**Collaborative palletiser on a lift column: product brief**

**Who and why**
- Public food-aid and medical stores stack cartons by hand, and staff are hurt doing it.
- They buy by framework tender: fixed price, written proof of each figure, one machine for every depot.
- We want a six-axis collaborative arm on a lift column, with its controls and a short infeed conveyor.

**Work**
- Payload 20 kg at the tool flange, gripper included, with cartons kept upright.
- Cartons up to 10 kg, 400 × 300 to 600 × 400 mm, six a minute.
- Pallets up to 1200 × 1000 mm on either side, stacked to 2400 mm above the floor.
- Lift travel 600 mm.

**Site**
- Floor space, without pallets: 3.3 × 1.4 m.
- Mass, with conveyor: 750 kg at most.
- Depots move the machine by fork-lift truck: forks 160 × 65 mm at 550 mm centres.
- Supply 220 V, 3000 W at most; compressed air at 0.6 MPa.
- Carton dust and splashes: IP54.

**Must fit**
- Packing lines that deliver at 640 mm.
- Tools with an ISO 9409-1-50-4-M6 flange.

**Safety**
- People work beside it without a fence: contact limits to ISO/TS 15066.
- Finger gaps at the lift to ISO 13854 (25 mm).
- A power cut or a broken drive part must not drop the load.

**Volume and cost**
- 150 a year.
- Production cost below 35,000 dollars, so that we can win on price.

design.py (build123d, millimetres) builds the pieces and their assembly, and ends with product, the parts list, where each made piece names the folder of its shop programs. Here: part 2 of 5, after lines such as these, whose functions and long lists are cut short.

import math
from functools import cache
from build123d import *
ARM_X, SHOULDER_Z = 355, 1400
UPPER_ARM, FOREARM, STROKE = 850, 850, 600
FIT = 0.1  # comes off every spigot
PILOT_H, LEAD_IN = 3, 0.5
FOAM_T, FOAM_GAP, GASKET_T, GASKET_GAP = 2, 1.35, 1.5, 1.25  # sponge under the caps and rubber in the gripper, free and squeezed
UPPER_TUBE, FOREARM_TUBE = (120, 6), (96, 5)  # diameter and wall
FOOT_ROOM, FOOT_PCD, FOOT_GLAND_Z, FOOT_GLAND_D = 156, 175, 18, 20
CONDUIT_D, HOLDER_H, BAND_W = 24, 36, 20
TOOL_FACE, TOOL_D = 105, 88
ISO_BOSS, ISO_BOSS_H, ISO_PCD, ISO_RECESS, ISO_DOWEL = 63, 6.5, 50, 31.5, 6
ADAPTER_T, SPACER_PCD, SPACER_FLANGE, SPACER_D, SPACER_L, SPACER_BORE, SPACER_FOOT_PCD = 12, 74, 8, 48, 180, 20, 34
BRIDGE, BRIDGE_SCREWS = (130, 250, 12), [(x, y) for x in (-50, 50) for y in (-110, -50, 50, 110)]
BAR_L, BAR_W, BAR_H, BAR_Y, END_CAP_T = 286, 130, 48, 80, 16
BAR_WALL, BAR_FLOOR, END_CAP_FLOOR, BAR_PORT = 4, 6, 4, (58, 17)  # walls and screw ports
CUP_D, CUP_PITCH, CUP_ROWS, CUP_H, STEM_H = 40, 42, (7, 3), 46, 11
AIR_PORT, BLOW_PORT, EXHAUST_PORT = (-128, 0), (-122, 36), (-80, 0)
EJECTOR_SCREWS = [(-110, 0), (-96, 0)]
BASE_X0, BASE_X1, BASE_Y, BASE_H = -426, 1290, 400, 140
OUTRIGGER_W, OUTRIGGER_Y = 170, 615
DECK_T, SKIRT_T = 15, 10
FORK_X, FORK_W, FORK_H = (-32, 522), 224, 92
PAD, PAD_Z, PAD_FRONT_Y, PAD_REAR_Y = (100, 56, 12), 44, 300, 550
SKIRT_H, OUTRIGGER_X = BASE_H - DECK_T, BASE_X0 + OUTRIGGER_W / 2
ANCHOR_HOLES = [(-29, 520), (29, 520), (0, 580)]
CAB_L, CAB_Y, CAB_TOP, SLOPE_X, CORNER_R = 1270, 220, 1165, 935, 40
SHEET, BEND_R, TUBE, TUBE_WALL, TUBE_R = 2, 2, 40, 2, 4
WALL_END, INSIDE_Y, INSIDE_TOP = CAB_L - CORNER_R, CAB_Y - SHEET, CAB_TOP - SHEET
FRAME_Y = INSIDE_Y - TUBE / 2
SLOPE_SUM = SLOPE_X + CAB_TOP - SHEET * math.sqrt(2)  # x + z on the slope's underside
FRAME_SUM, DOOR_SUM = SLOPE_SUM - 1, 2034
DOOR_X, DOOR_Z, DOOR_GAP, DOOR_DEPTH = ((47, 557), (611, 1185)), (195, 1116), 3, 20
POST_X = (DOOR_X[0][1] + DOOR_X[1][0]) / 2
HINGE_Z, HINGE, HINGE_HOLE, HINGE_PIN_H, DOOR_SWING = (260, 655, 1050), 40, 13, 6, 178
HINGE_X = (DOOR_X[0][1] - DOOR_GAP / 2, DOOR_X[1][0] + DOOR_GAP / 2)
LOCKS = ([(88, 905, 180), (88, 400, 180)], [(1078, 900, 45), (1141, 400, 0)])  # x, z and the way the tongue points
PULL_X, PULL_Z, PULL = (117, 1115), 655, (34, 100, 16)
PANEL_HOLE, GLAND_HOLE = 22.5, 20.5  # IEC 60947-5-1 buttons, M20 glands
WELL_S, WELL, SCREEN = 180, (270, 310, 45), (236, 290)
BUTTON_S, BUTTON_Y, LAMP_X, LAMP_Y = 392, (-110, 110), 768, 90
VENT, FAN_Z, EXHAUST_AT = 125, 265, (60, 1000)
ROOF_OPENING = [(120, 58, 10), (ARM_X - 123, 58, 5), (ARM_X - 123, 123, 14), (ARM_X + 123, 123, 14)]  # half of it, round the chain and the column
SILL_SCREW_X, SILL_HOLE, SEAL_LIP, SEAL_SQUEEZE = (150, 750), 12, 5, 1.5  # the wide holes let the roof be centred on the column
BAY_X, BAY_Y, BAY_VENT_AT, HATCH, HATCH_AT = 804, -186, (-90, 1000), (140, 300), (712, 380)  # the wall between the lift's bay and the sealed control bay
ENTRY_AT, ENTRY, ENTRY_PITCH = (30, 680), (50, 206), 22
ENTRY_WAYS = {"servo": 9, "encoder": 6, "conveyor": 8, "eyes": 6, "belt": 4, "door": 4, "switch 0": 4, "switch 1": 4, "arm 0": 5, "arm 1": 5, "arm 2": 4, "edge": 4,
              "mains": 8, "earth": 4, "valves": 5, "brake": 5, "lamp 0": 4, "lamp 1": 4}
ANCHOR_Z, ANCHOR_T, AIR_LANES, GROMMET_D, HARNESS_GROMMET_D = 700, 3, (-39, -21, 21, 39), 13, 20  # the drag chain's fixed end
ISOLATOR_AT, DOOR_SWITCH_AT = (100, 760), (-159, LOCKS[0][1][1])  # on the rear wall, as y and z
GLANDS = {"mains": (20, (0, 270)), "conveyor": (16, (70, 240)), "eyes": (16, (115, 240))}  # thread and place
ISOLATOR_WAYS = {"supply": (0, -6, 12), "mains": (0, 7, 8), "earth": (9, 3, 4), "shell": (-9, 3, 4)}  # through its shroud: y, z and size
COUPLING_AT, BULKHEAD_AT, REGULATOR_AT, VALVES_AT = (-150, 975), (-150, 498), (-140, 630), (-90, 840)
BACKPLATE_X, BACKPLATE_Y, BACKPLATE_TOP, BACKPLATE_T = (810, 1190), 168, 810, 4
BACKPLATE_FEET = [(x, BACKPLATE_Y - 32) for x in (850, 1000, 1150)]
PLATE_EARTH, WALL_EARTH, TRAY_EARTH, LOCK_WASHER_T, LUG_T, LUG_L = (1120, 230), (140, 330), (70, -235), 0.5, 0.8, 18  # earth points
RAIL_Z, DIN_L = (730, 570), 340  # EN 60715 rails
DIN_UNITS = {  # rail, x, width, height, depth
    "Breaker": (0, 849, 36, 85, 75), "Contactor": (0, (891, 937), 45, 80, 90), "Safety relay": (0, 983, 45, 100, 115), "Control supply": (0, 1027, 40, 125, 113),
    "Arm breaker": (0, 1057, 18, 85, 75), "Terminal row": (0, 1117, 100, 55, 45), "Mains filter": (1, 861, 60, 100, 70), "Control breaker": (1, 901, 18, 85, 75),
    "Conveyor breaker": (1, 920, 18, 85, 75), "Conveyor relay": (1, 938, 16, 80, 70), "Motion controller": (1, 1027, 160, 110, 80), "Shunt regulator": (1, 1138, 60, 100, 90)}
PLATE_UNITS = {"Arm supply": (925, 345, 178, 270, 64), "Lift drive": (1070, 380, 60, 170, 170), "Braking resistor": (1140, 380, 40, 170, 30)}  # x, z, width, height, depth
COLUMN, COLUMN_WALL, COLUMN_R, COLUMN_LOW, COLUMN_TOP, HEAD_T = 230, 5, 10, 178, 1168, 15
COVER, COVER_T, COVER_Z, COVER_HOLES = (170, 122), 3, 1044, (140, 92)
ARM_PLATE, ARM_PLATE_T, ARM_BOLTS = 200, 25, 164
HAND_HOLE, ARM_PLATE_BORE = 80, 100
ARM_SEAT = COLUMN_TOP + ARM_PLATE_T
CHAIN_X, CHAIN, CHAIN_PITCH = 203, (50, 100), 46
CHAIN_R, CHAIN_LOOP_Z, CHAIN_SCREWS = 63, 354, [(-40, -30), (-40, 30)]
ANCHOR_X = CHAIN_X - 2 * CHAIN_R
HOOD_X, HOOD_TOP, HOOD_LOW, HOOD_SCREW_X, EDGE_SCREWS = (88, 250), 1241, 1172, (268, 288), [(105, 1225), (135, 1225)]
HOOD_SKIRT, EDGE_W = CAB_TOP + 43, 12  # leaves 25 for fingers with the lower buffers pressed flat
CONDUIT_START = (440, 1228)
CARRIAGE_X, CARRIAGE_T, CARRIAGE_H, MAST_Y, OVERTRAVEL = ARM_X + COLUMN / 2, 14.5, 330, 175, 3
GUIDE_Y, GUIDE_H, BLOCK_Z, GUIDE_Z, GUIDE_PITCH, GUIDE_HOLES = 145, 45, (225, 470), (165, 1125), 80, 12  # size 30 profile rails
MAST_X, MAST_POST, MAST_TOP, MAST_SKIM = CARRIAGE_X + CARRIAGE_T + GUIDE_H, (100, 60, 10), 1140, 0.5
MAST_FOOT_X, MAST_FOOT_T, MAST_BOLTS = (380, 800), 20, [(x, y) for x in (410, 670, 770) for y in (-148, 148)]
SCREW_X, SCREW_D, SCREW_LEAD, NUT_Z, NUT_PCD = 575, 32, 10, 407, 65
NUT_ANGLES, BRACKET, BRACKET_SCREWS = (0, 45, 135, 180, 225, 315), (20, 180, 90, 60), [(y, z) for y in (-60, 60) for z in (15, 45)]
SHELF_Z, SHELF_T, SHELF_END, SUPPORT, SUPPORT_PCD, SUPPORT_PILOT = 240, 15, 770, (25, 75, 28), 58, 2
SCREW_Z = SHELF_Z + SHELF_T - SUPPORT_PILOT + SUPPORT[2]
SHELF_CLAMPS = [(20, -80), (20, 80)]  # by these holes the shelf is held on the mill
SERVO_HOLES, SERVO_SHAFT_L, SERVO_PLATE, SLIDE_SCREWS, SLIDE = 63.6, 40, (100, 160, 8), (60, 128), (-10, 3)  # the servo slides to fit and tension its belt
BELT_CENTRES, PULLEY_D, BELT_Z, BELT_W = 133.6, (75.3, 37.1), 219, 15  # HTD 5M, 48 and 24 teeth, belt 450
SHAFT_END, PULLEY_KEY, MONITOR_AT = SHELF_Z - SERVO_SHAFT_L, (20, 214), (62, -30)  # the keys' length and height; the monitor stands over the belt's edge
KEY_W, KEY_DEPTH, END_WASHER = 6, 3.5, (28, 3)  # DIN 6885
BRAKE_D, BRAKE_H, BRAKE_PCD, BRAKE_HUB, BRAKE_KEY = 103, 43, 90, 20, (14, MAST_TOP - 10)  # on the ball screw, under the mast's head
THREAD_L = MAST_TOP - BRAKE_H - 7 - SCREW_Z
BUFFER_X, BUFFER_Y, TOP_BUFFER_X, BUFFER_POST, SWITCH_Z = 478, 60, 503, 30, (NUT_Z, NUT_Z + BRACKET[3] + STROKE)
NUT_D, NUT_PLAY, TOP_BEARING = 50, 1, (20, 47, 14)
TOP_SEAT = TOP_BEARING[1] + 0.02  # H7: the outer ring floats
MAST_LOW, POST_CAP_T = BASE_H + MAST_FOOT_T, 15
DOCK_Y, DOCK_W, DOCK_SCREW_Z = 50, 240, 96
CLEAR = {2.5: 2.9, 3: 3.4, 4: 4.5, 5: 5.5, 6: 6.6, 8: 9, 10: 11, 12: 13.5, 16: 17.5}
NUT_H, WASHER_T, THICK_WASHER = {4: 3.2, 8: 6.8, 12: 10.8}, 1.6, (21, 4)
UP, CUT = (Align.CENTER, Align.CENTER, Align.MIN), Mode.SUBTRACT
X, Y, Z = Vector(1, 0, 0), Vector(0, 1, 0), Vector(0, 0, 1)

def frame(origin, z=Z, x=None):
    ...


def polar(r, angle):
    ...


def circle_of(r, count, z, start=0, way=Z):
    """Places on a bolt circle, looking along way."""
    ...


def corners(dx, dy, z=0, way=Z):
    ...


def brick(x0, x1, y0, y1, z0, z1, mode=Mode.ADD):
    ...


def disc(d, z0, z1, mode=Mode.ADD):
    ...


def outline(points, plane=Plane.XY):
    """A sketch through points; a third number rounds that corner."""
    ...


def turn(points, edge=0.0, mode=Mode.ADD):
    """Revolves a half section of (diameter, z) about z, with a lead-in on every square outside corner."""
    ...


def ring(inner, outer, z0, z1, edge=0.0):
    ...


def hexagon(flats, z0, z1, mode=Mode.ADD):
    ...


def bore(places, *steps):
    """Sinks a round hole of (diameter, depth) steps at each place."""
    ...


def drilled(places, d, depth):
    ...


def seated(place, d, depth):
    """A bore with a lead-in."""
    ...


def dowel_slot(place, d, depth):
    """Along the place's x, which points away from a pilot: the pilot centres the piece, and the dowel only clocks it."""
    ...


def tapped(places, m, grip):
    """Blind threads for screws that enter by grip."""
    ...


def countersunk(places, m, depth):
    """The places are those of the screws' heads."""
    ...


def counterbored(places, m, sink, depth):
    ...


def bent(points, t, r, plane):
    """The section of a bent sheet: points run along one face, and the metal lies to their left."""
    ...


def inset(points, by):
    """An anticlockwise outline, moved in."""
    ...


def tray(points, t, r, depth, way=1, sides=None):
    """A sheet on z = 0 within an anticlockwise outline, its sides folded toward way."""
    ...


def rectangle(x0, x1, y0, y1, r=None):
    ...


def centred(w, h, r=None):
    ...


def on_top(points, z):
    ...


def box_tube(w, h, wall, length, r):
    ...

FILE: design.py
def band(d):
    """A bolted band round z, with a saddle toward +x."""
    ring(d, d + 2.4, -BAND_W / 2, BAND_W / 2)
    brick(d / 2 + 0.6, d / 2 + 14, -10, 10, -BAND_W / 2, BAND_W / 2)
    with Locations(frame((-d / 2 - 5, 0, 0), Y)):
        disc(9, -18, 18)
    drilled([frame((d / 2 + 14, 0, 0), X)], 5, 11)


def make_upper_band():
    with BuildPart() as clamp:
        band(UPPER_TUBE[0])
    return clamp.part


def make_forearm_band():
    with BuildPart() as clamp:
        band(FOREARM_TUBE[0])
    return clamp.part


def make_tool_band():
    with BuildPart() as clamp:
        band(SPACER_D)
    return clamp.part


def make_conduit_holder():
    """Stands on z = 0 and takes the conduit along x."""
    with BuildPart() as holder:
        extrude(outline([(-12, 0), (12, 0), (12, 12), (19, 18), (19, HOLDER_H + 18, 10), (-19, HOLDER_H + 18, 10), (-19, 18), (-12, 12)], Plane.YZ), 12, both=True)
        drilled([frame((12, 0, HOLDER_H), X)], CONDUIT_D + 1, 25)
        counterbored([Pos(0, 0, HOLDER_H + 18)], 5, HOLDER_H + 12, 60)
    return holder.part


# ================================================================ Gripper
def make_tool_adapter():
    with BuildPart() as adapter:
        turn([(SPACER_BORE, 4), (ISO_RECESS - 0.02, 4), (ISO_RECESS - 0.02, 0), (TOOL_D, 0), (TOOL_D, -ADAPTER_T), (ISO_RECESS, -ADAPTER_T), (ISO_RECESS, 4 - ADAPTER_T), (SPACER_BORE, 4 - ADAPTER_T)], 0.5)
        counterbored(circle_of(ISO_PCD / 2, 4, -ADAPTER_T, 45, -Z), 6, 6.5, ADAPTER_T + 0.5)
        dowel_slot(Pos(ISO_PCD / 2, 0, 0), ISO_DOWEL, ADAPTER_T)
        drilled(circle_of(SPACER_PCD / 2, 6, 0, 30), 5, ADAPTER_T + 1)
    return adapter.part


def make_tool_spacer():
    with BuildPart() as spacer:
        turn([(SPACER_BORE, PILOT_H), (ISO_RECESS - 0.02, PILOT_H), (ISO_RECESS - 0.02, 0), (TOOL_D, 0), (TOOL_D, -SPACER_FLANGE), (SPACER_D, -SPACER_FLANGE), (SPACER_D, -SPACER_L), (SPACER_BORE, -SPACER_L)], 0.5)
        drilled(circle_of(SPACER_PCD / 2, 6, 0, 30), CLEAR[5], SPACER_FLANGE + 0.5)
        tapped(circle_of(SPACER_FOOT_PCD / 2, 4, -SPACER_L, 45, -Z), 6, 13)
    return spacer.part


def make_gripper_bridge():
    length, width, t = BRIDGE
    with BuildPart() as bridge:
        extrude(outline(centred(length, width, 10)), t)
        drilled(on_top(BRIDGE_SCREWS, t), CLEAR[6], t + 1)
        countersunk(circle_of(SPACER_FOOT_PCD / 2, 4, 0, 45, -Z), 6, t + 1)
        drilled(on_top([(0, -BAR_Y), (0, BAR_Y)], t), 60, t + 1)
    return bridge.part


def bar_ports():
    return [(y * BAR_PORT[0], z * BAR_PORT[1]) for y in (-1, 1) for z in (-1, 1)]


def bar_room():
    """The vacuum chamber's section, clear of the screw ports."""
    y, z, py, pz = BAR_W / 2 - BAR_WALL, BAR_H / 2 - BAR_FLOOR, BAR_PORT[0] - 5, BAR_PORT[1] - 5
    half = [(py, -z, 2), (py, -pz, 2), (y, -pz, 2), (y, pz, 2), (py, pz, 2), (py, z, 2)]
    return half + [(-a, -b, r) for a, b, r in half]


def cup_spots():
    return [((i - (CUP_ROWS[0] - 1) / 2) * CUP_PITCH, (k - (CUP_ROWS[1] - 1) / 2) * CUP_PITCH) for i in range(CUP_ROWS[0]) for k in range(CUP_ROWS[1])]


def bar_profile():
    with BuildSketch(Plane.YZ) as profile:
        RectangleRounded(BAR_W, BAR_H, 2)
        with GridLocations(BAR_W, 14, 2, 2):
            Rectangle(2, 2, mode=CUT)
        add(outline(bar_room()), mode=CUT)
    return profile.sketch


def make_gripper_bar():
    top = BAR_H / 2
    with BuildPart() as bar:
        extrude(bar_profile(), BAR_L / 2, both=True)
        for way in (-X, X):
            tapped([frame((way.X * BAR_L / 2, y, z), way) for y, z in bar_ports()], 5, 13)
        drilled([frame((x, y, -top), -Z) for x, y in cup_spots()], 10, BAR_FLOOR + 1)
        drilled(on_top([(x, y - BAR_Y) for x, y in BRIDGE_SCREWS if y > 0], top), 6, BAR_FLOOR + 1)
        drilled(on_top([BLOW_PORT], top), 10, BAR_FLOOR + 1)
        drilled(on_top([AIR_PORT, EXHAUST_PORT], top), 11, BAR_FLOOR + 1)
        drilled(on_top(EJECTOR_SCREWS, top), CLEAR[4], BAR_FLOOR + 1)
    return bar.part


def make_bar_end_cap():
    with BuildPart() as cap:
        extrude(outline(centred(BAR_W, BAR_H, 2)), END_CAP_T)
        extrude(outline(centred(2 * BAR_PORT[0] - 16, BAR_H - 2 * BAR_FLOOR, 6)), END_CAP_T - END_CAP_FLOOR, mode=CUT)
        counterbored(on_top(bar_ports(), END_CAP_T), 5, 5.5, END_CAP_T + 1)
    return cap.part


def make_bar_gasket():
    with BuildPart() as gasket:
        extrude(outline(centred(BAR_W - 1, BAR_H - 1, 2)), GASKET_T)
        extrude(outline(centred(2 * BAR_PORT[0] - 16, BAR_H - 2 * BAR_FLOOR, 6)), GASKET_T, mode=CUT)
        drilled(on_top(bar_ports(), GASKET_T), CLEAR[5], 3)
    return gasket.part


def make_ejector():
    with BuildPart() as ejector:
        brick(AIR_PORT[0] - 10, EXHAUST_PORT[0] + 20, -14, 14, -26, 0)
        drilled(on_top([AIR_PORT, EXHAUST_PORT], 0), 10, 20)
        drilled(on_top(EJECTOR_SCREWS, 0), 4, 9)
        drilled([frame((AIR_PORT[0] + 4, 0, -16), -X)], 5, EXHAUST_PORT[0] - AIR_PORT[0])
        drilled([frame((sum(x for x, y in EJECTOR_SCREWS) / 2, 0, -26), -Z)], 8, 10)
    return ejector.part


def make_ejector_gasket():
    with BuildPart() as gasket:
        extrude(outline(rectangle(AIR_PORT[0] - 10, EXHAUST_PORT[0] + 20, -14, 14, 2)), GASKET_T)
        drilled(on_top([AIR_PORT, EXHAUST_PORT], GASKET_T), 11, 3)
        drilled(on_top(EJECTOR_SCREWS, GASKET_T), CLEAR[4], 3)
    return gasket.part


def make_air_fitting():
    with BuildPart() as fitting:
        hexagon(14, 0, 7)
        turn([(0, -14), (10, -14), (10, 7), (13, 7), (13, 18), (0, 18)])
        bore([Pos(0, 0, 18)], (8, -1), (8, 14), (6, 14), (6, 33))
    return fitting.part


def make_silencer():
    with BuildPart() as silencer:
        hexagon(14, 0, 5)
        turn([(0, -14), (10, -14), (10, 5), (12, 5), (9, 13), (0, 13)])
        drilled([Pos(0, 0, 13)], 6, 28)
    return silencer.part


def make_cup_stem():
    with BuildPart() as stem:
        hexagon(15, -STEM_H, 0)
        turn([(0, BAR_FLOOR), (10, BAR_FLOOR), (10, -STEM_H - 8), (0, -STEM_H - 8)])
        drilled([Pos(0, 0, BAR_FLOOR)], 4, 30)
    return stem.part


def make_suction_cup():
    folds = [(20, 0), (20, -9), (CUP_D - 2, -17), (24, -23), (CUP_D - 1, -30), (25, -37), (CUP_D, -CUP_H)]
    with BuildPart() as cup:
        turn([(10, 0), *folds, (CUP_D - 3, -CUP_H), *[(d - 5, z) for d, z in folds[-2:1:-1]], (10, -10)])
    return cup.part


# ================================================================ Base: a weldment of plates
def sill_screws():
    return [(x, y) for x in SILL_SCREW_X for y in (-FRAME_Y, FRAME_Y)]


def make_deck():
    root = BASE_X0 + OUTRIGGER_W
    half = [(BASE_X0, -OUTRIGGER_Y, 4), (root, -OUTRIGGER_Y, 4), (root, -BASE_Y, 4), (BASE_X1, -BASE_Y, 4)]
    with BuildPart() as deck:
        extrude(outline(half + [(x, -y, r) for x, y, r in half[::-1]]), DECK_T)
        drilled(on_top([(OUTRIGGER_X + x, side * y) for x, y in ANCHOR_HOLES for side in (-1, 1)], DECK_T), 22, DECK_T + 1)
        drilled(on_top(MAST_BOLTS, DECK_T), 12, DECK_T + 1)
        drilled(on_top(sill_screws() + BACKPLATE_FEET, DECK_T), 8, DECK_T + 1)
    return deck.part


def make_side_skirt():
    with BuildPart() as skirt:
        extrude(outline(rectangle(BASE_X0 + OUTRIGGER_W, BASE_X1, 0, SKIRT_H)), SKIRT_T)
        for x in FORK_X:
            extrude(outline(rectangle(x, x + FORK_W, -10, FORK_H, 5)), SKIRT_T, mode=CUT)
    return skirt.part


def make_base_rib():
    with BuildPart() as rib:
        extrude(outline(rectangle(SKIRT_T - BASE_Y, BASE_Y - SKIRT_T, 0, SKIRT_H)), SKIRT_T)
    return rib.part


def dock_screws():
    return [(DOCK_Y + y * DOCK_W / 3, DOCK_SCREW_Z) for y in (-1, 1)]


def make_rear_skirt():
    with BuildPart() as skirt:
        extrude(outline(rectangle(-OUTRIGGER_Y, OUTRIGGER_Y, 0, SKIRT_H)), SKIRT_T)
        drilled(on_top(dock_screws(), SKIRT_T), 8, SKIRT_T + 1)
    return skirt.part


def make_outrigger_cheek():
    with BuildPart() as cheek:
        extrude(outline(rectangle(0, OUTRIGGER_Y - BASE_Y + SKIRT_T, 0, SKIRT_H)), SKIRT_T)
    return cheek.part


def make_outrigger_end():
    with BuildPart() as end:
        extrude(outline(rectangle(SKIRT_T - OUTRIGGER_W / 2, OUTRIGGER_W / 2 - SKIRT_T, 0, SKIRT_H)), SKIRT_T)
    return end.part


def make_lug_pad():
    """Takes a floor lug when the station is anchored."""
    with BuildPart() as pad:
        extrude(outline(centred(*PAD[:2], 12)), PAD[2])
        drilled(on_top([(-25, 0), (25, 0)], PAD[2]), 12, PAD[2] + 1)
    return pad.part


# ================================================================ Cabinet frame
MITRE = 22.5
KNEE_X, KNEE_Z = FRAME_SUM - INSIDE_TOP, FRAME_SUM - WALL_END  # the frame's outer corners at the slope
SETBACK = TUBE / 2 * math.tan(math.radians(MITRE))
POST_LOW = BASE_H + TUBE


def frame_tube(length, start=0, end=0, size=TUBE):
    """Along z from 0; the mitres are long on the +x side."""
    box_tube(size, size, TUBE_WALL, length + size, TUBE_R)
    if start:
        add(Pos(0, 0, -size) * extrude(outline(centred(size, size, TUBE_R)), size, mode=Mode.PRIVATE))
        extrude(outline(centred(size - 2 * TUBE_WALL, size - 2 * TUBE_WALL, TUBE_R - TUBE_WALL)), -size, mode=CUT)
        split(bisect_by=Plane((0, 0, 0), z_dir=(math.tan(math.radians(start)), 0, 1)), keep=Keep.TOP)
    split(bisect_by=Plane((0, 0, length), z_dir=(-math.tan(math.radians(end)), 0, 1)), keep=Keep.BOTTOM)


def make_sill():
    with BuildPart() as sill:
        frame_tube(WALL_END - SHEET)
        spots = [frame((TUBE / 2, 0, x - SHEET), X) for x in SILL_SCREW_X]
        drilled(spots, SILL_HOLE, TUBE + 1)
        drilled(spots, THICK_WASHER[0] + 3, TUBE_WALL + 1)  # washers and heads pass the top wall and clamp the bottom one
    return sill.part


def make_rear_post():
    with BuildPart() as post:
        frame_tube(INSIDE_TOP - TUBE - POST_LOW)
    return post.part


def make_top_rail():
    with BuildPart() as rail:
        frame_tube(KNEE_X - SETBACK - SHEET, end=MITRE)
    return rail.part


def make_slope_rail():
    with BuildPart() as rail:
        frame_tube((WALL_END - KNEE_X) * math.sqrt(2) - 2 * SETBACK, MITRE, MITRE)
    return rail.part


def make_front_post():
    with BuildPart() as post:
        frame_tube(KNEE_Z - SETBACK - POST_LOW, end=MITRE)
    return post.part


def make_cross_rail():
    with BuildPart() as rail:
        frame_tube(2 * FRAME_Y - TUBE)
    return rail.part


def hinge_screws(door, leaf):
    """As x and z; leaf is 1 on the post and -1 on the door."""
    return [(HINGE_X[door] + leaf * (1 - 2 * door) * HINGE_HOLE, z + k * 12) for z in HINGE_Z for k in (-1, 1)]


def make_hinge_bar():
    with BuildPart() as bar:
        extrude(outline(rectangle(POST_X - 22, POST_X + 22, POST_LOW, INSIDE_TOP - TUBE)), 6)
        drilled(on_top(hinge_screws(0, 1) + hinge_screws(1, 1), 6), 4, 7)
    return bar.part


# ================================================================ Cabinet shell and doors; the walls are drawn in x and z
def wall_outline():
    return [(0, BASE_H), (WALL_END, BASE_H), (WALL_END, SLOPE_SUM - WALL_END), (SLOPE_SUM - INSIDE_TOP, INSIDE_TOP, BEND_R), (0, INSIDE_TOP)]


def door_opening(door):
    (x0, x1), (z0, z1) = DOOR_X[door], DOOR_Z
    return [(x0, z0), (x1, z0), (x1, DOOR_SUM - x1), (DOOR_SUM - z1, z1), (x0, z1)] if door else rectangle(x0, x1, z0, z1)


def make_plain_wall():
    with BuildPart() as wall:
        extrude(outline(wall_outline()), SHEET)
    return wall.part


def make_door_wall():
    with BuildPart() as wall:
        extrude(outline(wall_outline()), SHEET)
        for door in (0, 1):
            extrude(outline(door_opening(door)), SHEET, mode=CUT)
            drilled(on_top(hinge_screws(door, 1), SHEET), CLEAR[4], 3)
    return wall.part


def wall_screws(at, apart):
    return [(at[0] + k * apart / 2, at[1]) for k in (-1, 1)]


def door_switch_screws():
    return [(DOOR_SWITCH_AT[0], DOOR_SWITCH_AT[1] + z) for z in (-11, 11)]


def make_rear_wall():
    """Drawn in y and z, seen from inside."""
    with BuildPart() as wall:
        extrude(outline(rectangle(-INSIDE_Y, INSIDE_Y, BASE_H, INSIDE_TOP)), SHEET)
        with Locations((*EXHAUST_AT, 0)):
            Box(VENT, VENT, 10, mode=CUT)
        drilled(on_top([ISOLATOR_AT], SHEET), PANEL_HOLE, 3)
        drilled(on_top([COUPLING_AT, BULKHEAD_AT], SHEET), GLAND_HOLE, 3)
        for m, at in GLANDS.values():
            drilled(on_top([at], SHEET), m + 0.5, 3)
        drilled(on_top(wall_screws(REGULATOR_AT, 26) + wall_screws(VALVES_AT, 90), SHEET), CLEAR[5], 3)
        drilled(on_top([REGULATOR_AT], SHEET), 13, 3)  # for the regulator's inlet
        drilled(on_top([WALL_EARTH, *door_switch_screws()], SHEET), CLEAR[4], 3)
    return wall.part


HATCH_PLACE = frame((HATCH_AT[0], BAY_Y, HATCH_AT[1]), -Y, X)


def on_bay(at):
    """On the bay wall's face toward the lift."""
    return frame((BAY_X, *at), -X, -Y)


def hatch_screws(z):
    return corners(HATCH[0] - 30, HATCH[1] + 16, z)


def make_bay_wall():
    """Shuts the electrics off from the lift, whose column and chain pass through the roof. Its joints to frame and shell are caulked."""
    plan, y = [(POST_X, 6 - INSIDE_Y), (POST_X, BAY_Y), (BAY_X + SHEET, BAY_Y), (BAY_X + SHEET, INSIDE_Y)], INSIDE_Y - TUBE - 0.5
    with BuildPart() as wall:
        extrude(bent(plan, SHEET, BEND_R, Plane.XY.offset(POST_LOW)), INSIDE_TOP - TUBE - POST_LOW)
        brick(BAY_X, BAY_X + SHEET, -y, y, BASE_H, INSIDE_TOP)
        for place, size in ((HATCH_PLACE, HATCH), (on_bay(BAY_VENT_AT), (VENT, VENT)), (on_bay(ENTRY_AT), ENTRY)):
            with Locations(place):
                Box(*size, 6, mode=CUT)
        drilled([HATCH_PLACE * p for p in hatch_screws(0)], CLEAR[4], 3)
    return wall.part


def make_bay_hatch():
    """Opens the way to the lift's servo, belt and switches."""
    with BuildPart() as hatch:
        extrude(outline(centred(HATCH[0] + 24, HATCH[1] + 32, 4)), SHEET)
        drilled(hatch_screws(SHEET), CLEAR[4], 3)
    return hatch.part


def make_weld_nut():
    """Behind a sheet whose face is z = 0."""
    with BuildPart() as nut:
        turn([(4, -SHEET), (15, -SHEET), (15, -SHEET - 1), (6, -SHEET - 1), (6, -SHEET - 5), (4, -SHEET - 5)])
    return nut.part


def entry_way(name):
    k = list(ENTRY_WAYS).index(name)
    return Pos((k % 2 - 0.5) * ENTRY_PITCH, (k // 2 - (len(ENTRY_WAYS) - 2) / 4) * ENTRY_PITCH, 0)


def make_cable_entry():
    w, h = ENTRY
    with BuildPart() as entry:
        extrude(outline(centred(w + 12, h + 12, 4)), 4)
        brick(0.1 - w / 2, w / 2 - 0.1, 0.1 - h / 2, h / 2 - 0.1, -10, 0)
        barbs(w - 0.2, h)
        for name, d in ENTRY_WAYS.items():
            drilled([entry_way(name) * Pos(0, 0, 4)], d + 0.1, 15)
    return entry.part


def make_chain_anchor():
    with BuildPart() as anchor:
        extrude(outline([(SHEET, -55), (ANCHOR_X + 26, -55, 6), (ANCHOR_X + 26, 55, 6), (SHEET, 55)]), -ANCHOR_T)
        drilled(on_top([(ANCHOR_X, y) for y in AIR_LANES], 0), GROMMET_D, ANCHOR_T + 1)
        drilled([Pos(ANCHOR_X, 0, 0)], HARNESS_GROMMET_D, ANCHOR_T + 1)
        drilled(chain_screws(ANCHOR_X, 0), CLEAR[5], ANCHOR_T + 1)
    return anchor.part


def make_front_wall():
    y = CAB_Y - CORNER_R
    with BuildLine(Plane.XY.offset(BASE_H)) as plan:
        RadiusArc((WALL_END, -CAB_Y), (CAB_L, -y), -CORNER_R)
        Line((CAB_L, -y), (CAB_L, y))
        RadiusArc((CAB_L, y), (WALL_END, CAB_Y), -CORNER_R)
    faces = [Face.extrude(edge, Z * CAB_TOP).split(Plane((SLOPE_SUM, 0, 0), z_dir=X + Z), Keep.BOTTOM) for edge in plan.edges()]
    with BuildPart() as wall:
        for face in faces:
            add(Solid.thicken(face, math.copysign(SHEET, -face.normal_at().X)))
        with Locations((CAB_L, 0, FAN_Z)):
            Box(10, VENT, VENT, mode=CUT)
    return wall.part


SLOPE = frame((SLOPE_X, 0, CAB_TOP), X + Z, X - Z)  # x runs down the slope


def make_roof():
    length = (CAB_L - SLOPE_X) * math.sqrt(2) + SHEET
    with BuildSketch(Plane(SLOPE)) as trim:  # follows the front wall's round corners
        for side in (-1, 1):
            with Locations((length - CORNER_R * math.sqrt(2), side * (CAB_Y - CORNER_R))):
                Rectangle(100, 100, align=(Align.MIN, Align.MIN if side > 0 else Align.MAX))
                Ellipse(CORNER_R * math.sqrt(2), CORNER_R, mode=CUT)
    with BuildPart() as roof:
        run = length / math.sqrt(2)
        extrude(bent([(SLOPE_X + run, CAB_TOP - run), (SLOPE_X, CAB_TOP), (0, CAB_TOP)], SHEET, BEND_R, Plane.XZ), CAB_Y, both=True)
        extrude(trim.sketch, 5, both=True, mode=CUT)
        extrude(outline(ROOF_OPENING + [(x, -y, r) for x, y, r in ROOF_OPENING[::-1]], Plane.XY.offset(CAB_TOP)), -SHEET, mode=CUT)
        extrude(outline(centred(*WELL[:2], 3), Plane(SLOPE * Pos(WELL_S, 0, 0))), 5, both=True, mode=CUT)
        drilled([SLOPE * Pos(BUTTON_S, y, 0) for y in (0, *BUTTON_Y)] + on_top([(LAMP_X, -LAMP_Y), (LAMP_X, LAMP_Y)], CAB_TOP), PANEL_HOLE, 3)
    return roof.part


def make_roof_wiper():
    """Under the roof; its bristles shut the opening round the column, its cover and the chain."""
    reach, (depth, width), play = ROOF_OPENING[-1][1] + 12, CHAIN, 0.5
    half = COLUMN / 2 + play
    with BuildPart() as wiper:
        extrude(outline(rectangle(ROOF_OPENING[0][0] - 12, ARM_X + reach, -reach, reach, 6)), -5)
        extrude(outline(rectangle(ARM_X - half, ARM_X + half, -half - COVER_T, half, COLUMN_R)), -5, mode=CUT)
        brick(CHAIN_X - depth / 2 - play, CHAIN_X + depth / 2 + play, -width / 2 - play, width / 2 + play, -5, 0, CUT)
    return wiper.part


def screen_screws(z):
    return corners(SCREEN[0] - 30, SCREEN[1] - 14, z, -Z)


def make_screen_well():
    with BuildPart() as well:
        tray(centred(WELL[0] + 2 * SHEET, WELL[1] + 2 * SHEET), SHEET, BEND_R, WELL[2])
        extrude(outline(centred(SCREEN[0] - 30, SCREEN[1] - 40, 3)), SHEET, mode=CUT)
        drilled(screen_screws(0), CLEAR[4], 3)
    return well.part


def door_panel(door):
    tray(inset(door_opening(door), DOOR_GAP), SHEET, BEND_R, DOOR_DEPTH, -1)
    drilled(on_top(hinge_screws(door, -1), 0), CLEAR[4], 3)
    drilled(on_top([lock[:2] for lock in LOCKS[door]], 0), PANEL_HOLE, 3)
    with Locations((PULL_X[door], PULL_Z, 0)):
        Box(PULL[0] + 2.2, PULL[1] + 2.2, 10, mode=CUT)


def make_lift_door():
    with BuildPart() as door:
        door_panel(0)
    return door.part


def make_control_door():
    with BuildPart() as door:
        door_panel(1)
    return door.part


def door_seal(door):
    """A frame behind the opening, whose sponge lip the door's folded edge presses into."""
    opening = door_opening(door)
    extrude(outline(inset(opening, -3.5), Plane.XY.offset(-SHEET)), SHEET + SEAL_SQUEEZE - DOOR_DEPTH - SEAL_LIP)
    extrude(outline(opening), SEAL_SQUEEZE - DOOR_DEPTH, mode=CUT)
    extrude(outline(inset(opening, 10)), -2 * DOOR_DEPTH, mode=CUT)


def make_lift_door_seal():
    with BuildPart() as seal:
        door_seal(0)
    return seal.part


def make_control_door_seal():
    with BuildPart() as seal:
        door_seal(1)
    return seal.part


def hinge_leaf(side):
    extrude(outline(rectangle(*sorted((side * 5.3, side * HINGE / 2)), -HINGE / 2, HINGE / 2, 2)), 4)
    drilled(on_top([(side * HINGE_HOLE, -12), (side * HINGE_HOLE, 12)], 4), CLEAR[4], 5)


def make_hinge_post_leaf():
    """The pin lies along y."""
    with BuildPart() as leaf:
        hinge_leaf(1)
        for y in (-HINGE / 2, 7.2):
            brick(0, 6, y, y + 12.8, 0.5, 4)
            with Locations(frame((0, 0, HINGE_PIN_H), Y)):
                disc(10, y, y + 12.8)
        with Locations(frame((0, 0, HINGE_PIN_H), Y)):
            disc(4, -HINGE / 2, HINGE / 2)
    return leaf.part


def make_hinge_door_leaf():
    with BuildPart() as leaf:
        hinge_leaf(-1)
        brick(-6, 0, -7, 7, 1.5, 4)
        with Locations(frame((0, 0, HINGE_PIN_H), Y)):
            disc(10, -7, 7)
            disc(4.1, -8, 8, CUT)
    return leaf.part


LOCK_L = CAB_Y - FRAME_Y + TUBE / 2  # the tongue lies behind the frame


def make_lock_case():
    with BuildPart() as case:
        turn([(22, 1 - LOCK_L), (22, 0), (28, 0), (28, 2), (24, 5), (16.2, 5), (16.2, -3), (12.1, -3), (12.1, 1 - LOCK_L)])
    return case.part


def make_lock_plug():
    with BuildPart() as plug:
        turn([(0, 4), (16, 4), (16, -2.9), (12, -2.9), (12, 0.9 - LOCK_L), (16, 0.9 - LOCK_L), (16, -LOCK_L), (0, -LOCK_L)])
        brick(-4, 4, -4, 4, -LOCK_L - 2.8, -LOCK_L)
        brick(-5, 5, -1, 1, 0, 5, CUT)
        drilled([frame((0, 0, -LOCK_L - 2.8), -Z)], 5, 12)
    return plug.part

def make_lock_tongue():
    with BuildPart() as tongue:
        extrude(outline(rectangle(-10, 60, -10, 10, 6)), -3)
        chamfer(tongue.edges().group_by(Axis.Z)[-1], 1.5)  # rides onto the frame
        Box(8.1, 8.1, 10, mode=CUT)
    return tongue.part


def barbs(w, h):
    """Catch behind a sheet whose face is z = 0."""
    for side in (-1, 1):
        x = side * w / 2
        extrude(outline([(x - side * 0.5, -SHEET - 0.1), (x + side * 0.6, -SHEET - 0.1), (x - side * 0.5, -SHEET - 7)], Plane.XZ), h / 6, both=True)


def make_door_pull():
    w, h, depth = PULL
    with BuildPart() as pull:
        extrude(outline(centred(w + 8, h + 8, 2)), 1.5)
        brick(-w / 2 - 1, w / 2 + 1, -h / 2 - 1, h / 2 + 1, -depth, 0)
        barbs(w + 2, h)
        brick(-w / 2, w / 2, -h / 2, h / 2, 1.5 - depth, 2, CUT)
    return pull.part


def make_vent_grille():
    with BuildPart() as grille:
        extrude(outline(centred(VENT + 25, VENT + 25, 4)), 4)
        brick(0.1 - VENT / 2, VENT / 2 - 0.1, 0.1 - VENT / 2, VENT / 2 - 0.1, -20, 0)
        barbs(VENT - 0.2, VENT)
        brick(2 - VENT / 2, VENT / 2 - 2, 2 - VENT / 2, VENT / 2 - 2, -17, 5, CUT)
        disc(VENT - 12, -21, 0, CUT)
        for k in range(11):
            y = 12 * (k - 5)
            extrude(outline([(y + 5, 1), (y + 5, 4), (y - 4, 11), (y - 5, 9)], Plane.YZ), VENT / 2 + 4, both=True)
    return grille.part


def make_filter_mat():
    with BuildPart() as mat:
        brick(2 - VENT / 2, VENT / 2 - 2, 2 - VENT / 2, VENT / 2 - 2, -17, -5)
    return mat.part


def make_fan():
    with BuildPart() as fan:
        extrude(outline(centred(120, 120, 6), Plane.XY.offset(-20)), -38)
        disc(114, -58, -20, CUT)
        disc(45, -58, -22)
        with PolarLocations(0, 7), Locations(Pos(38, 0, -40) * Rot(50, 0, 0)):
            Box(40, 28, 1.5)
    return fan.part


# ================================================================ Controls and electrics
def panel_part(head, d, length, bore_d=0):
    """A head on z = 0 whose threaded barrel passes the panel."""
    turn([(bore_d, -length), (d, -length), (d, 0), *head, (bore_d, head[-1][1])])


def make_panel_nut(d):
    with BuildPart() as nut:
        hexagon(d + 5, 0, 4)
        disc(d, 0, 4, CUT)
    return nut.part


def make_lamp_base():
    with BuildPart() as base:
        panel_part([(48, 0), (48, 20)], 22, 30)
    return base.part


def make_lamp_dome():
    with BuildPart() as dome:
        with Locations((0, 0, 26)):
            Sphere(25, arc_size1=0, align=None)
        disc(50, 20, 26)
    return dome.part


def make_stop_button_body():
    with BuildPart() as body:
        panel_part([(52, 0), (52, 1.5), (30, 1.5), (30, 4)], 22, 55)
    return body.part


def make_stop_button_head():
    with BuildPart() as head:
        turn([(0, 4), (24, 4), (24, 8), (40, 8), (40, 13), (32, 16), (0, 17)])
    return head.part


def make_push_button():
    with BuildPart() as button:
        panel_part([(27, 0), (25, 2.5), (19, 2.5), (19, 1.5)], 22, 40)
    return button.part


def make_isolator_body():
    with BuildPart() as body:
        panel_part([(40, 0), (40, 12)], 22, 60)
        extrude(outline(centred(64, 64, 5)), 6)
    return body.part


def make_isolator_knob():
    with BuildPart() as knob:
        disc(38, 12, 18)
        extrude(outline(centred(12, 52, 4), Plane.XY.offset(18)), 16)
    return knob.part


def make_isolator_shroud():
    """Closes round the terminals that stay live, and grips their cables."""
    with BuildPart() as shroud:
        turn([(22, -30), (26, -30), (46, -45), (46, -85), (0, -85), (0, -83), (42, -83), (42, -46), (24, -36), (22, -36)])
        for y, z, d in ISOLATOR_WAYS.values():
            drilled([Pos(-y, z, -83)], d + 0.1, 3)
    return shroud.part


def make_door_switch():
    """Senses the lower lock's tongue across 3 mm: only with the door shut and locked is it there."""
    with BuildPart() as switch:
        brick(-13, 13, -18, 18, 0, 44)
        drilled([frame((0, z - DOOR_SWITCH_AT[1], 0), -Z) for y, z in door_switch_screws()], 4, 8)
    return switch.part


def make_cable_gland(m):
    with BuildPart() as gland:
        panel_part([(m + 2, 0), (m + 2, m), (m - 4, m + 6)], m, 10, m - 8)
        hexagon(m + 4, 0, 5)
        disc(m - 8, -1, 6, CUT)
    return gland.part


def make_air_coupling():
    with BuildPart() as coupling:
        panel_part([(26, 0), (26, 30), (22, 34), (22, 58), (12, 60), (12, 92)], 20, 16, 8)
    return coupling.part


def make_air_bulkhead():
    with BuildPart() as bulkhead:
        panel_part([(24, 0), (24, 6), (16, 6), (16, 20)], 20, 16, 8)
    return bulkhead.part


def make_air_regulator():
    """Its back lies on z = 0, and y is up."""
    with BuildPart() as regulator:
        brick(-22, 22, -20, 20, 0, 66)
        with Locations(frame((0, 0, 44), Y)):
            disc(38, -95, -20)
        ring(8, 12, -14, 0)  # the inlet, through the wall
        drilled([frame((x, 0, 0), -Z) for x in (-13, 13)], 5, 12)
    return regulator.part


def make_regulator_knob():
    with BuildPart() as knob:
        with Locations(frame((0, 0, 44), Y)):
            disc(24, 20, 28)
            disc(38, 28, 62)
        chamfer(knob.edges().group_by(Axis.Y)[-1], 4)
    return knob.part


def make_valve_block():
    with BuildPart() as block:
        brick(-55, 55, -25, 25, 0, 22)
        for x in (-33, -11, 11, 33):
            brick(x - 9, x + 9, -25, 60, 22, 50)
        drilled([frame((x, 0, 0), -Z) for x in (-45, 45)], 5, 12)
    return block.part


def make_touchscreen():
    with BuildPart() as screen:
        extrude(outline(centred(*SCREEN, 6)), 10)
        brick(16 - SCREEN[0] / 2, SCREEN[0] / 2 - 16, 21 - SCREEN[1] / 2, SCREEN[1] / 2 - 21, -36, 0)
        extrude(outline(centred(SCREEN[0] - 40, SCREEN[1] - 40), Plane.XY.offset(9)), 1, mode=CUT)
        drilled(screen_screws(0), 4, 8)
    return screen.part


def din_screws(z):
    return [(sum(BACKPLATE_X) / 2 + k * (DIN_L / 2 - 10), z) for k in (-1, 0, 1)]


def unit_screws(name):
    x, z, w, h, d = PLATE_UNITS[name]
    return [(x, z + k * (h / 2 + 7)) for k in (-1, 1)]


def make_earth_lock_washer():
    with BuildPart() as washer:
        ring(4.3, 8, 0, LOCK_WASHER_T)
    return washer.part


def make_earth_lug():
    with BuildPart() as lug:
        disc(9, 0, LUG_T)
        brick(-10, 0, -2, 2, 0, LUG_T)
        with Locations(frame((0, 0, 2.6), -X)):
            disc(5.6, 8, LUG_L)
        drilled([frame((-LUG_L, 0, 2.6), -X)], 4, 7)
        drilled([Pos(0, 0, LUG_T)], 4.3, 2)
    return lug.part


def make_backplate():
    """Drawn in x and z; it stands on its lower flange."""
    t = BACKPLATE_T
    with BuildPart() as plate:
        tray(rectangle(*BACKPLATE_X, BASE_H, BACKPLATE_TOP), t, t, 50, sides=(0, 1, 3))
        drilled(on_top([p for z in RAIL_Z for p in din_screws(z)] + [p for name in PLATE_UNITS for p in unit_screws(name)], t), 4, t + 1)
        drilled(on_top([PLATE_EARTH], t), 4, t + 1)
        drilled([frame((x, BASE_H + t, BACKPLATE_Y - y), Y) for x, y in BACKPLATE_FEET], CLEAR[8], t + 1)
    return plate.part


def make_din_rail():
    with BuildPart() as rail:
        half = [(13.5, 0), (13.5, 6.5), (17.5, 6.5), (17.5, 7.5), (12.5, 7.5), (12.5, 1)]
        extrude(outline(half + [(-y, z) for y, z in half[::-1]], Plane.YZ), DIN_L / 2, both=True)
        drilled(on_top([(x - sum(BACKPLATE_X) / 2, 0) for x, z in din_screws(0)], 1), CLEAR[4], 2)
    return rail.part


def make_din_unit(name):
    w, h, d = DIN_UNITS[name][2:]
    with BuildPart() as unit:
        brick(-w / 2, w / 2, -h / 2, h / 2, 2, d - 18)
        brick(-w / 2, w / 2, 16 - h / 2, h / 2 - 16, 2, d)
        extrude(outline([(-17.6, 0), (17.6, 0), (17, 6.4), (17.6, 6.4), (17.6, 7.5), (-17.6, 7.5), (-17.6, 6.4), (-17, 6.4)], Plane.YZ), w, both=True, mode=CUT)
    return unit.part


def make_plate_unit(name):
    x, z, w, h, d = PLATE_UNITS[name]
    with BuildPart() as unit:
        brick(-w / 2, w / 2, -h / 2, h / 2, 0, d)
        brick(-w / 2, w / 2, -h / 2 - 14, h / 2 + 14, 0, 2)
        drilled(on_top([(0, at - z) for _, at in unit_screws(name)], 2), CLEAR[4], 3)
    return unit.part


# ================================================================ Lift: the mast and its drive
def guide_holes():
    return [sum(GUIDE_Z) / 2 + GUIDE_PITCH * (k - (GUIDE_HOLES - 1) / 2) for k in range(GUIDE_HOLES)]


def switch_screws():
    return [(MAST_X + x, z) for x in (20, 45) for z in SWITCH_Z]


def make_mast_foot():
    with BuildPart() as foot:
        extrude(outline(rectangle(*MAST_FOOT_X, -MAST_Y, MAST_Y, 10)), MAST_FOOT_T)
        drilled(on_top(MAST_BOLTS, MAST_FOOT_T), CLEAR[12], MAST_FOOT_T + 1)
        drilled(on_top([(BUFFER_X, -BUFFER_Y), (BUFFER_X, BUFFER_Y)], MAST_FOOT_T), 8, MAST_FOOT_T + 1)
    return foot.part


def make_mast_post():
    """The rail's seat is its -x face, skimmed flat."""
    w, h, wall = MAST_POST
    with BuildPart() as post:
        box_tube(w, h, wall, MAST_TOP - POST_CAP_T - MAST_LOW, wall)
        brick(-w, MAST_SKIM - w / 2, -h, h, 0, MAST_TOP, CUT)
        drilled([frame((MAST_SKIM - w / 2, 0, z - MAST_LOW), -X) for z in guide_holes()], 8, wall + 1)
        drilled([frame((x - MAST_X + MAST_SKIM - w / 2, -h / 2, z - MAST_LOW), -Y) for x, z in switch_screws()], 4, wall + 1)
    return post.part


def make_post_cap():
    with BuildPart() as cap:
        extrude(outline(centred(MAST_POST[0] - 4, MAST_POST[1] - 4, 8)), POST_CAP_T)
        drilled(on_top([(-25, 0), (25, 0)], POST_CAP_T), 8, POST_CAP_T + 1)
    return cap.part


def head_screws():
    return on_top([(MAST_X - MAST_SKIM + MAST_POST[0] / 2 + x - SCREW_X, y) for x in (-25, 25) for y in (-GUIDE_Y, GUIDE_Y)], HEAD_T)


def make_mast_head():
    with BuildPart() as head:
        extrude(outline(rectangle(TOP_BUFFER_X - 18 - SCREW_X, MAST_X + MAST_POST[0] + 5 - SCREW_X, -MAST_Y, MAST_Y, 8)), HEAD_T)
        seated(Pos(0, 0, HEAD_T), TOP_SEAT, HEAD_T + 1)
        drilled([Pos(TOP_BUFFER_X - SCREW_X, 0, HEAD_T)], 8, HEAD_T + 1)
        drilled(brake_screws(0), 5, HEAD_T + 1)
        drilled(head_screws(), CLEAR[8], HEAD_T + 1)  # their play lines the bearing up with the screw
    return head.part


def make_drive_shelf():
    """The bearing's seat is cut after welding, square to the rails' seats."""
    y = GUIDE_Y - MAST_POST[1] / 2
    with BuildPart() as shelf:
        extrude(outline(rectangle(MAST_X - SCREW_X, SHELF_END - SCREW_X, -y, y, 5)), SHELF_T)
        drilled([Pos(0, 0, SHELF_T)], 44, SHELF_T + 1)
        seated(Pos(0, 0, SHELF_T), SUPPORT[1] + 0.03, SUPPORT_PILOT)
        drilled(support_screws(SHELF_T), 6, SHELF_T + 1)
        drilled([Pos(*MONITOR_AT, SHELF_T)], 12, SHELF_T + 1)
        drilled(on_top(SHELF_CLAMPS, SHELF_T), CLEAR[6], SHELF_T + 1)
        extrude(outline(rectangle(BELT_CENTRES + SLIDE[0] - 42, SHELF_END, -43, 43, 5)), SHELF_T, mode=CUT)  # the servo stands in this notch
        for screw in corners(*SLIDE_SCREWS):
            x, y = BELT_CENTRES + screw.position.X, screw.position.Y
            extrude(outline(rectangle(x + SLIDE[0] - 5.5, x + SLIDE[1] + 5.5, y - 5.5, y + 5.5, 5)), SHELF_T, mode=CUT)
    return shelf.part


def support_screws(z):
    return circle_of(SUPPORT_PCD / 2, 4, z, 45)


def make_servo_plate():
    """Hangs under the shelf, whose underside is z = 0."""
    length, width, t = SERVO_PLATE
    with BuildPart() as plate:
        extrude(outline(centred(length, width, 6)), -t)
        drilled([Pos()], 70.6, t + 1)
        drilled(corners(SERVO_HOLES, SERVO_HOLES), 6, t + 1)
        drilled(corners(*SLIDE_SCREWS), 8, t + 1)
    return plate.part


def rail_section(play):
    half = [(14, 0), (14, 9), (10.3, 13), (10.3, 17), (14, 21), (14, 26)]
    return outline([(y + play, z + play * (z > 20)) for y, z in half] + [(-y - play, z + play * (z > 20)) for y, z in half[::-1]], Plane.YZ)


def make_guide_rail():
    with BuildPart() as rail:
        extrude(rail_section(0), (GUIDE_Z[1] - GUIDE_Z[0]) / 2, both=True)
        counterbored([Pos(z - sum(GUIDE_Z) / 2, 0, 26) for z in guide_holes()], 8, 12, 27)
    return rail.part


def make_guide_block():
    with BuildPart() as block:
        brick(-35, 35, -30, 30, 6, GUIDE_H)
        brick(-48.7, 48.7, -29, 29, 6, GUIDE_H - 1)
        extrude(rail_section(0.05), 50, both=True, mode=CUT)
        drilled(corners(40, 40, GUIDE_H), 8, 10)
    return block.part


def key_place(d, z):
    """On the floor of a keyway, in the +y side of a shaft."""
    return frame((0, d / 2 - KEY_DEPTH, z), Y, Z)


def key_shape(length, place=Pos(), mode=Mode.ADD):
    with BuildSketch(Plane(place)) as plan:
        SlotOverall(length, KEY_W)
    extrude(plan.sketch, KEY_W, mode=mode)


def hub_keyway(d, z0, z1):
    brick(-KEY_W / 2 - 0.02, KEY_W / 2 + 0.02, 0, d / 2 + KEY_W - KEY_DEPTH + 0.3, z0, z1, CUT)


def make_parallel_key(length):
    with BuildPart() as key:
        key_shape(length)
    return key.part


def shaft_end(z):
    return [frame((0, 0, z), -Z)]


def make_ball_screw():
    """z = 0 is the shoulder on the fixed bearings. The top journal takes the brake's hub, the floating bearing and a circlip."""
    low, top, (d, _, width) = SHAFT_END - SCREW_Z, MAST_TOP - SCREW_Z, TOP_BEARING
    groove = [(d, top + width), (d - 1, top + width), (d - 1, top + width + 1.3), (d, top + width + 1.3)]
    with BuildPart() as screw:
        turn([(0, low), (20, low), (20, -46), (25, -46), (25, 0), (SCREW_D, 0), (SCREW_D, THREAD_L), (25, THREAD_L), (25, top - BRAKE_HUB), (d, top - BRAKE_HUB), *groove,
              (d, top + width + 4), (0, top + width + 4)], 0.5)
        for length, z in (PULLEY_KEY, BRAKE_KEY):
            key_shape(length, key_place(20, z - SCREW_Z), CUT)
        drilled(shaft_end(low), 6, 16)
    return screw.part


def brake_screws(z):
    return circle_of(BRAKE_PCD / 2, 3, z, 0, -Z)


def make_screw_brake():
    """Hangs from z = 0. It holds four times the 2.3 N m with which the load turns the screw, whatever becomes of belt and pulleys."""
    with BuildPart() as brake:
        turn([(48, 0), (BRAKE_D, 0), (BRAKE_D, -6), (BRAKE_D - 4, -6), (BRAKE_D - 4, -14), (BRAKE_D, -14), (BRAKE_D, -BRAKE_H), (34, -BRAKE_H), (34, -14), (78, -14), (78, -6), (48, -6)], 0.5)
        drilled(brake_screws(-BRAKE_H), CLEAR[5], BRAKE_H + 1)
    return brake.part


def make_screw_brake_disc():
    """The disc floats on its hub's splines."""
    d = TOP_BEARING[0]
    with BuildPart() as rotor:
        turn([(d, 0), (27, 0), (30, -1.5), (30, -6.2), (77, -6.2), (77, -13.8), (30, -13.8), (30, -BRAKE_HUB), (d, -BRAKE_HUB)])
        hub_keyway(d, -BRAKE_HUB, 0)
    return rotor.part


def make_top_circlip():
    r = (TOP_BEARING[0] - 1) / 2
    with BuildPart() as clip:
        ring(2 * r, 2 * r + 5.2, 0, 1.2)
        brick(-5.8, 5.8, 2 - r - 6, -r - 0.5, 0, 1.2)
        brick(-1.8, 1.8, -2 * r, 0, 0, 1.2, CUT)
        drilled(on_top([(-3.8, -r - 2), (3.8, -r - 2)], 1.2), 2, 2)
    return clip.part


def make_belt_monitor():
    """Screwed through the shelf, whose top is z = 0; it looks at the belt's edge."""
    with BuildPart() as monitor:
        disc(12, -24, 26)
        hexagon(17, 0, 4)
    return monitor.part


def nut_screws(z):
    return [frame((*polar(NUT_PCD / 2, a), z), -Z) for a in NUT_ANGLES]


def make_ball_nut():
    with BuildPart() as nut:
        turn([(SCREW_D, -12), (80, -12), (80, 0), (NUT_D - 0.02, 0), (NUT_D - 0.02, 78), (SCREW_D, 78)], 0.5)
        for side in (-1, 1):
            brick(-40, 40, side * 31, side * 41, -13, 1, CUT)
        drilled(nut_screws(-12), CLEAR[8], 12.5)
    return nut.part


def make_nut_bracket():
    """The nut has play in it, and finds its place on the screw before its flange is tightened."""
    t, ears, w, h = BRACKET
    back, end = CARRIAGE_X + CARRIAGE_T - SCREW_X, 44
    half = [(back, -ears / 2, 2), (back + t, -ears / 2, 2), (back + t, -w / 2, 8.5), (end, -w / 2, 12)]
    with BuildPart() as bracket:
        extrude(outline(half + [(x, -y, r) for x, y, r in half[::-1]]), h)
        seated(frame((0, 0, 0), -Z), NUT_D + NUT_PLAY, h + 1)
        tapped(nut_screws(0), 8, 18)
        drilled([frame((back, y, z), -X) for y, z in BRACKET_SCREWS], CLEAR[10], t + 4)
    return bracket.part


def make_screw_support():
    """The outer ring of a ZKLF 2575 bearing; z = 0 is the shelf."""
    with BuildPart() as support:
        ring(40.6, SUPPORT[1], 0, SUPPORT[2], 0.5)
        drilled(support_screws(SUPPORT[2]), CLEAR[6], SUPPORT[2] + 1)
    return support.part


def make_screw_support_races():
    with BuildPart() as races:
        ring(SUPPORT[0], 40.5, 0, SUPPORT[2])
    return races.part


def make_screw_lock_nut():
    with BuildPart() as nut:
        hexagon(35, -16, -3)
        disc(34, -3, 0)
        disc(25, -16, 0, CUT)
    return nut.part


def make_top_bearing_inner():
    with BuildPart() as race:
        ring(TOP_BEARING[0], 28.6, 0, TOP_BEARING[2])
    return race.part


def make_top_bearing_outer():
    with BuildPart() as race:
        ring(29, TOP_BEARING[1], 0, TOP_BEARING[2], 0.3)
    return race.part


def make_servo_case():
    with BuildPart() as case:
        extrude(outline(centred(80, 80, 6)), 10)
        extrude(outline([polar(43, 22.5 + 45 * k) for k in range(8)], Plane.XY.offset(10)), 150)
        for p in corners(SERVO_HOLES, SERVO_HOLES, 10):
            with Locations(p):
                disc(16, 0, 160, CUT)
        disc(70, -3, 0)
        brick(38, 56, -12, 12, 110, 150)
        turn([(0, -4), (19.1, -4), (19.1, 10), (40.2, 10), (40.2, 100), (0, 100)], mode=CUT)
        drilled(corners(SERVO_HOLES, SERVO_HOLES, 10), CLEAR[6], 11)
    return case.part


def make_servo_shaft():
    low = -SERVO_SHAFT_L
    with BuildPart() as shaft:
        turn([(0, low), (19, low), (19, 10.1), (40, 10.1), (40, 99.9), (0, 99.9)])
        key_shape(PULLEY_KEY[0], key_place(19, PULLEY_KEY[1] - SHELF_Z), CUT)
        drilled(shaft_end(low), 6, 16)
    return shaft.part


def set_screw_place(r, z, width):
    """On the hub of a pulley whose belt runs at z."""
    return frame((r, 0, z - width / 2 - 7), X)


def pulley(d, bore_d, z, width):
    """Flanged, with a hub and a set screw under the belt."""
    z0, z1, hub = z - width / 2 - 0.5, z + width / 2 + 0.5, bore_d + 14
    turn([(bore_d, z0 - 11), (hub, z0 - 11), (hub, z0 - 1.5), (d + 6, z0 - 1.5), (d + 6, z0), (d, z0), (d, z1), (d + 6, z1), (d + 6, z1 + 1.5), (bore_d, z1 + 1.5)])
    drilled([set_screw_place(hub / 2, z, width)], 5, 8)


def make_screw_pulley():
    with BuildPart() as wheel:
        pulley(PULLEY_D[0], 20, BELT_Z, BELT_W)
        hub_keyway(20, SHAFT_END, SHELF_Z)
    return wheel.part


def make_servo_pulley():
    with BuildPart() as wheel:
        pulley(PULLEY_D[1], 19, BELT_Z, BELT_W)
        hub_keyway(19, SHAFT_END, SHELF_Z)
    return wheel.part


def loop(d0, d1, centres):
    lean = math.degrees(math.asin((d0 - d1) / 2 / centres))
    with BuildSketch() as sketch:
        a, b = Vector(polar(d0 / 2, 90 - lean)), Vector(polar(d1 / 2, 90 - lean)) + X * centres
        with BuildLine():
            ThreePointArc(a, (-d0 / 2, 0), (a.X, -a.Y))
            Line((a.X, -a.Y), (b.X, -b.Y))
            ThreePointArc((b.X, -b.Y), (centres + d1 / 2, 0), b)
            Line(b, a)
        make_face()
    return sketch.sketch


def belt(d0, d1, centres, width, t):
    extrude(loop(d0 + 2 * t, d1 + 2 * t, centres), width / 2, both=True)
    extrude(loop(d0, d1, centres), width / 2, both=True, mode=CUT)


def make_lift_belt():
    with BuildPart() as band:
        belt(*PULLEY_D, BELT_CENTRES, BELT_W, 2.2)
    return band.part


def buffer(h):
    turn([(0, -12), (8, -12), (8, 0), (30, 0), (30, h), (0, h)], 1)


def make_lower_buffer():
    with BuildPart() as rubber:
        buffer(COLUMN_LOW - MAST_LOW - OVERTRAVEL)
    return rubber.part


def make_upper_buffer():
    with BuildPart() as rubber:
        buffer(MAST_TOP - BUFFER_POST - NUT_Z - BRACKET[3] - STROKE - OVERTRAVEL)
    return rubber.part


def make_buffer_post():
    with BuildPart() as post:
        hexagon(22, 0, BUFFER_POST)
        disc(8, -12, 0)
        drilled([Pos(0, 0, BUFFER_POST)], 8, 14)
    return post.part


def make_limit_switch():
    """On the post's inner face; its nose senses the nut bracket's ear across 3 mm, at an end of the stroke."""
    with BuildPart() as switch:
        brick(-22, 55, -9, 9, 0, 6)
        brick(-22, 8, -9, 9, 0, 42)
        brick(-23, -1, -10, 10, -1, 6, CUT)  # the guide blocks pass here
        drilled(on_top([(20, 0), (45, 0)], 6), CLEAR[4], 7)
    return switch.part


# ================================================================ Lift: the moving column
def cover_screws():
    return [frame((x * COVER_HOLES[0] / 2, -COLUMN / 2, COVER_Z - COLUMN_LOW + z * COVER_HOLES[1] / 2), -Y) for x in (-1, 1) for z in (-1, 1)]


def make_column():
    with BuildPart() as column:
        box_tube(COLUMN, COLUMN, COLUMN_WALL, COLUMN_TOP - HEAD_T - COLUMN_LOW, COLUMN_R)
        drilled(cover_screws(), 4, COLUMN_WALL + 1)
        drilled([frame((0, -COLUMN / 2, COVER_Z - COLUMN_LOW), -Y)], HAND_HOLE, COLUMN_WALL + 1)
    return column.part


def make_column_cover():
    """Its screws lie flush, as it passes the roof's edge."""
    with BuildPart() as cover:
        extrude(outline(centred(*COVER, 4)), COVER_T)
        countersunk(corners(*COVER_HOLES, COVER_T), 4, COVER_T + 1)
    return cover.part


def make_column_head():
    with BuildPart() as head:
        extrude(outline(centred(COLUMN, COLUMN, COLUMN_R)), HEAD_T)
        drilled([Pos(0, 0, HEAD_T)], ARM_PLATE_BORE, HEAD_T + 1)
        drilled(corners(ARM_BOLTS, ARM_BOLTS, HEAD_T), 12, HEAD_T + 1)
    return head.part


def block_screws():
    return [(side * GUIDE_Y + y, z + k) for side in (-1, 1) for z in BLOCK_Z for y in (-20, 20) for k in (-20, 20)]


def make_carriage_plate():
    """Drawn in y and z. The blocks' face is ground flat after welding."""
    with BuildPart() as plate:
        extrude(outline(rectangle(-MAST_Y, MAST_Y, COLUMN_LOW, COLUMN_LOW + CARRIAGE_H, 8)), CARRIAGE_T)
        drilled(on_top(block_screws(), CARRIAGE_T), CLEAR[8], CARRIAGE_T + 1)
        drilled(on_top([(y, NUT_Z + z) for y, z in BRACKET_SCREWS], CARRIAGE_T), 10, CARRIAGE_T + 1)
    return plate.part


def hood_screws():
    return [frame((x - ARM_X, side * ARM_PLATE / 2, 12), Y * side) for x in HOOD_SCREW_X for side in (-1, 1)]


def bracket_screws():
    return [frame((CONDUIT_START[0] - ARM_X + x, ARM_PLATE / 2, 12), Y) for x in (-50, -25)]


def make_arm_plate():
    with BuildPart() as plate:
        extrude(outline(centred(ARM_PLATE, ARM_PLATE, 4)), ARM_PLATE_T)
        disc(FOOT_ROOM - FIT, ARM_PLATE_T, ARM_PLATE_T + PILOT_H)
        chamfer(plate.edges().group_by(Axis.Z)[-1], LEAD_IN)
        drilled([Pos(0, 0, ARM_PLATE_T + PILOT_H)], ARM_PLATE_BORE, ARM_PLATE_T + PILOT_H + 1)
        drilled(corners(ARM_BOLTS, ARM_BOLTS, ARM_PLATE_T), CLEAR[12], ARM_PLATE_T + 1)
        counterbored(circle_of(FOOT_PCD / 2, 8, 0, 22.5, -Z), 8, 9, ARM_PLATE_T + 0.5)
        tapped(hood_screws() + bracket_screws(), 4, 6)
    return plate.part


def chain_screws(x, z):
    return [Pos(x + dx, y, z) for dx, y in CHAIN_SCREWS]


def edge_screws(y):
    return [frame((x, y, z), Y) for x, z in EDGE_SCREWS]


def make_chain_hood():
    y, (x0, x1), root, end = ARM_PLATE / 2 + SHEET, HOOD_X, ARM_X - COLUMN / 2 + 1, HOOD_SCREW_X[1] + 10
    tab = [(root, HOOD_LOW), (end, HOOD_LOW), (end, ARM_SEAT - 2), (x1 + 12, ARM_SEAT - 2), (x1, HOOD_SKIRT + 12), (root, HOOD_SKIRT + 12)]  # along the arm plate, over the column
    with BuildPart() as hood:
        tray(rectangle(x0, x1 + BEND_R + SHEET, -y, y), SHEET, BEND_R, HOOD_TOP - HOOD_SKIRT, -1, (0, 2, 3))
        for face in (y, SHEET - y):
            extrude(outline([(x, z - HOOD_TOP) for x, z in tab], Plane.XZ.offset(-face)), SHEET)
        drilled([Pos(ARM_X, 0, COLUMN_TOP - HOOD_TOP) * p * Pos(0, 0, SHEET) for p in hood_screws()], CLEAR[4], 3)
        drilled(chain_screws(CHAIN_X, 0), CLEAR[5], 3)
        drilled([Pos(0, 0, -HOOD_TOP) * p for p in edge_screws(y)], CLEAR[4], 3)
    return hood.part
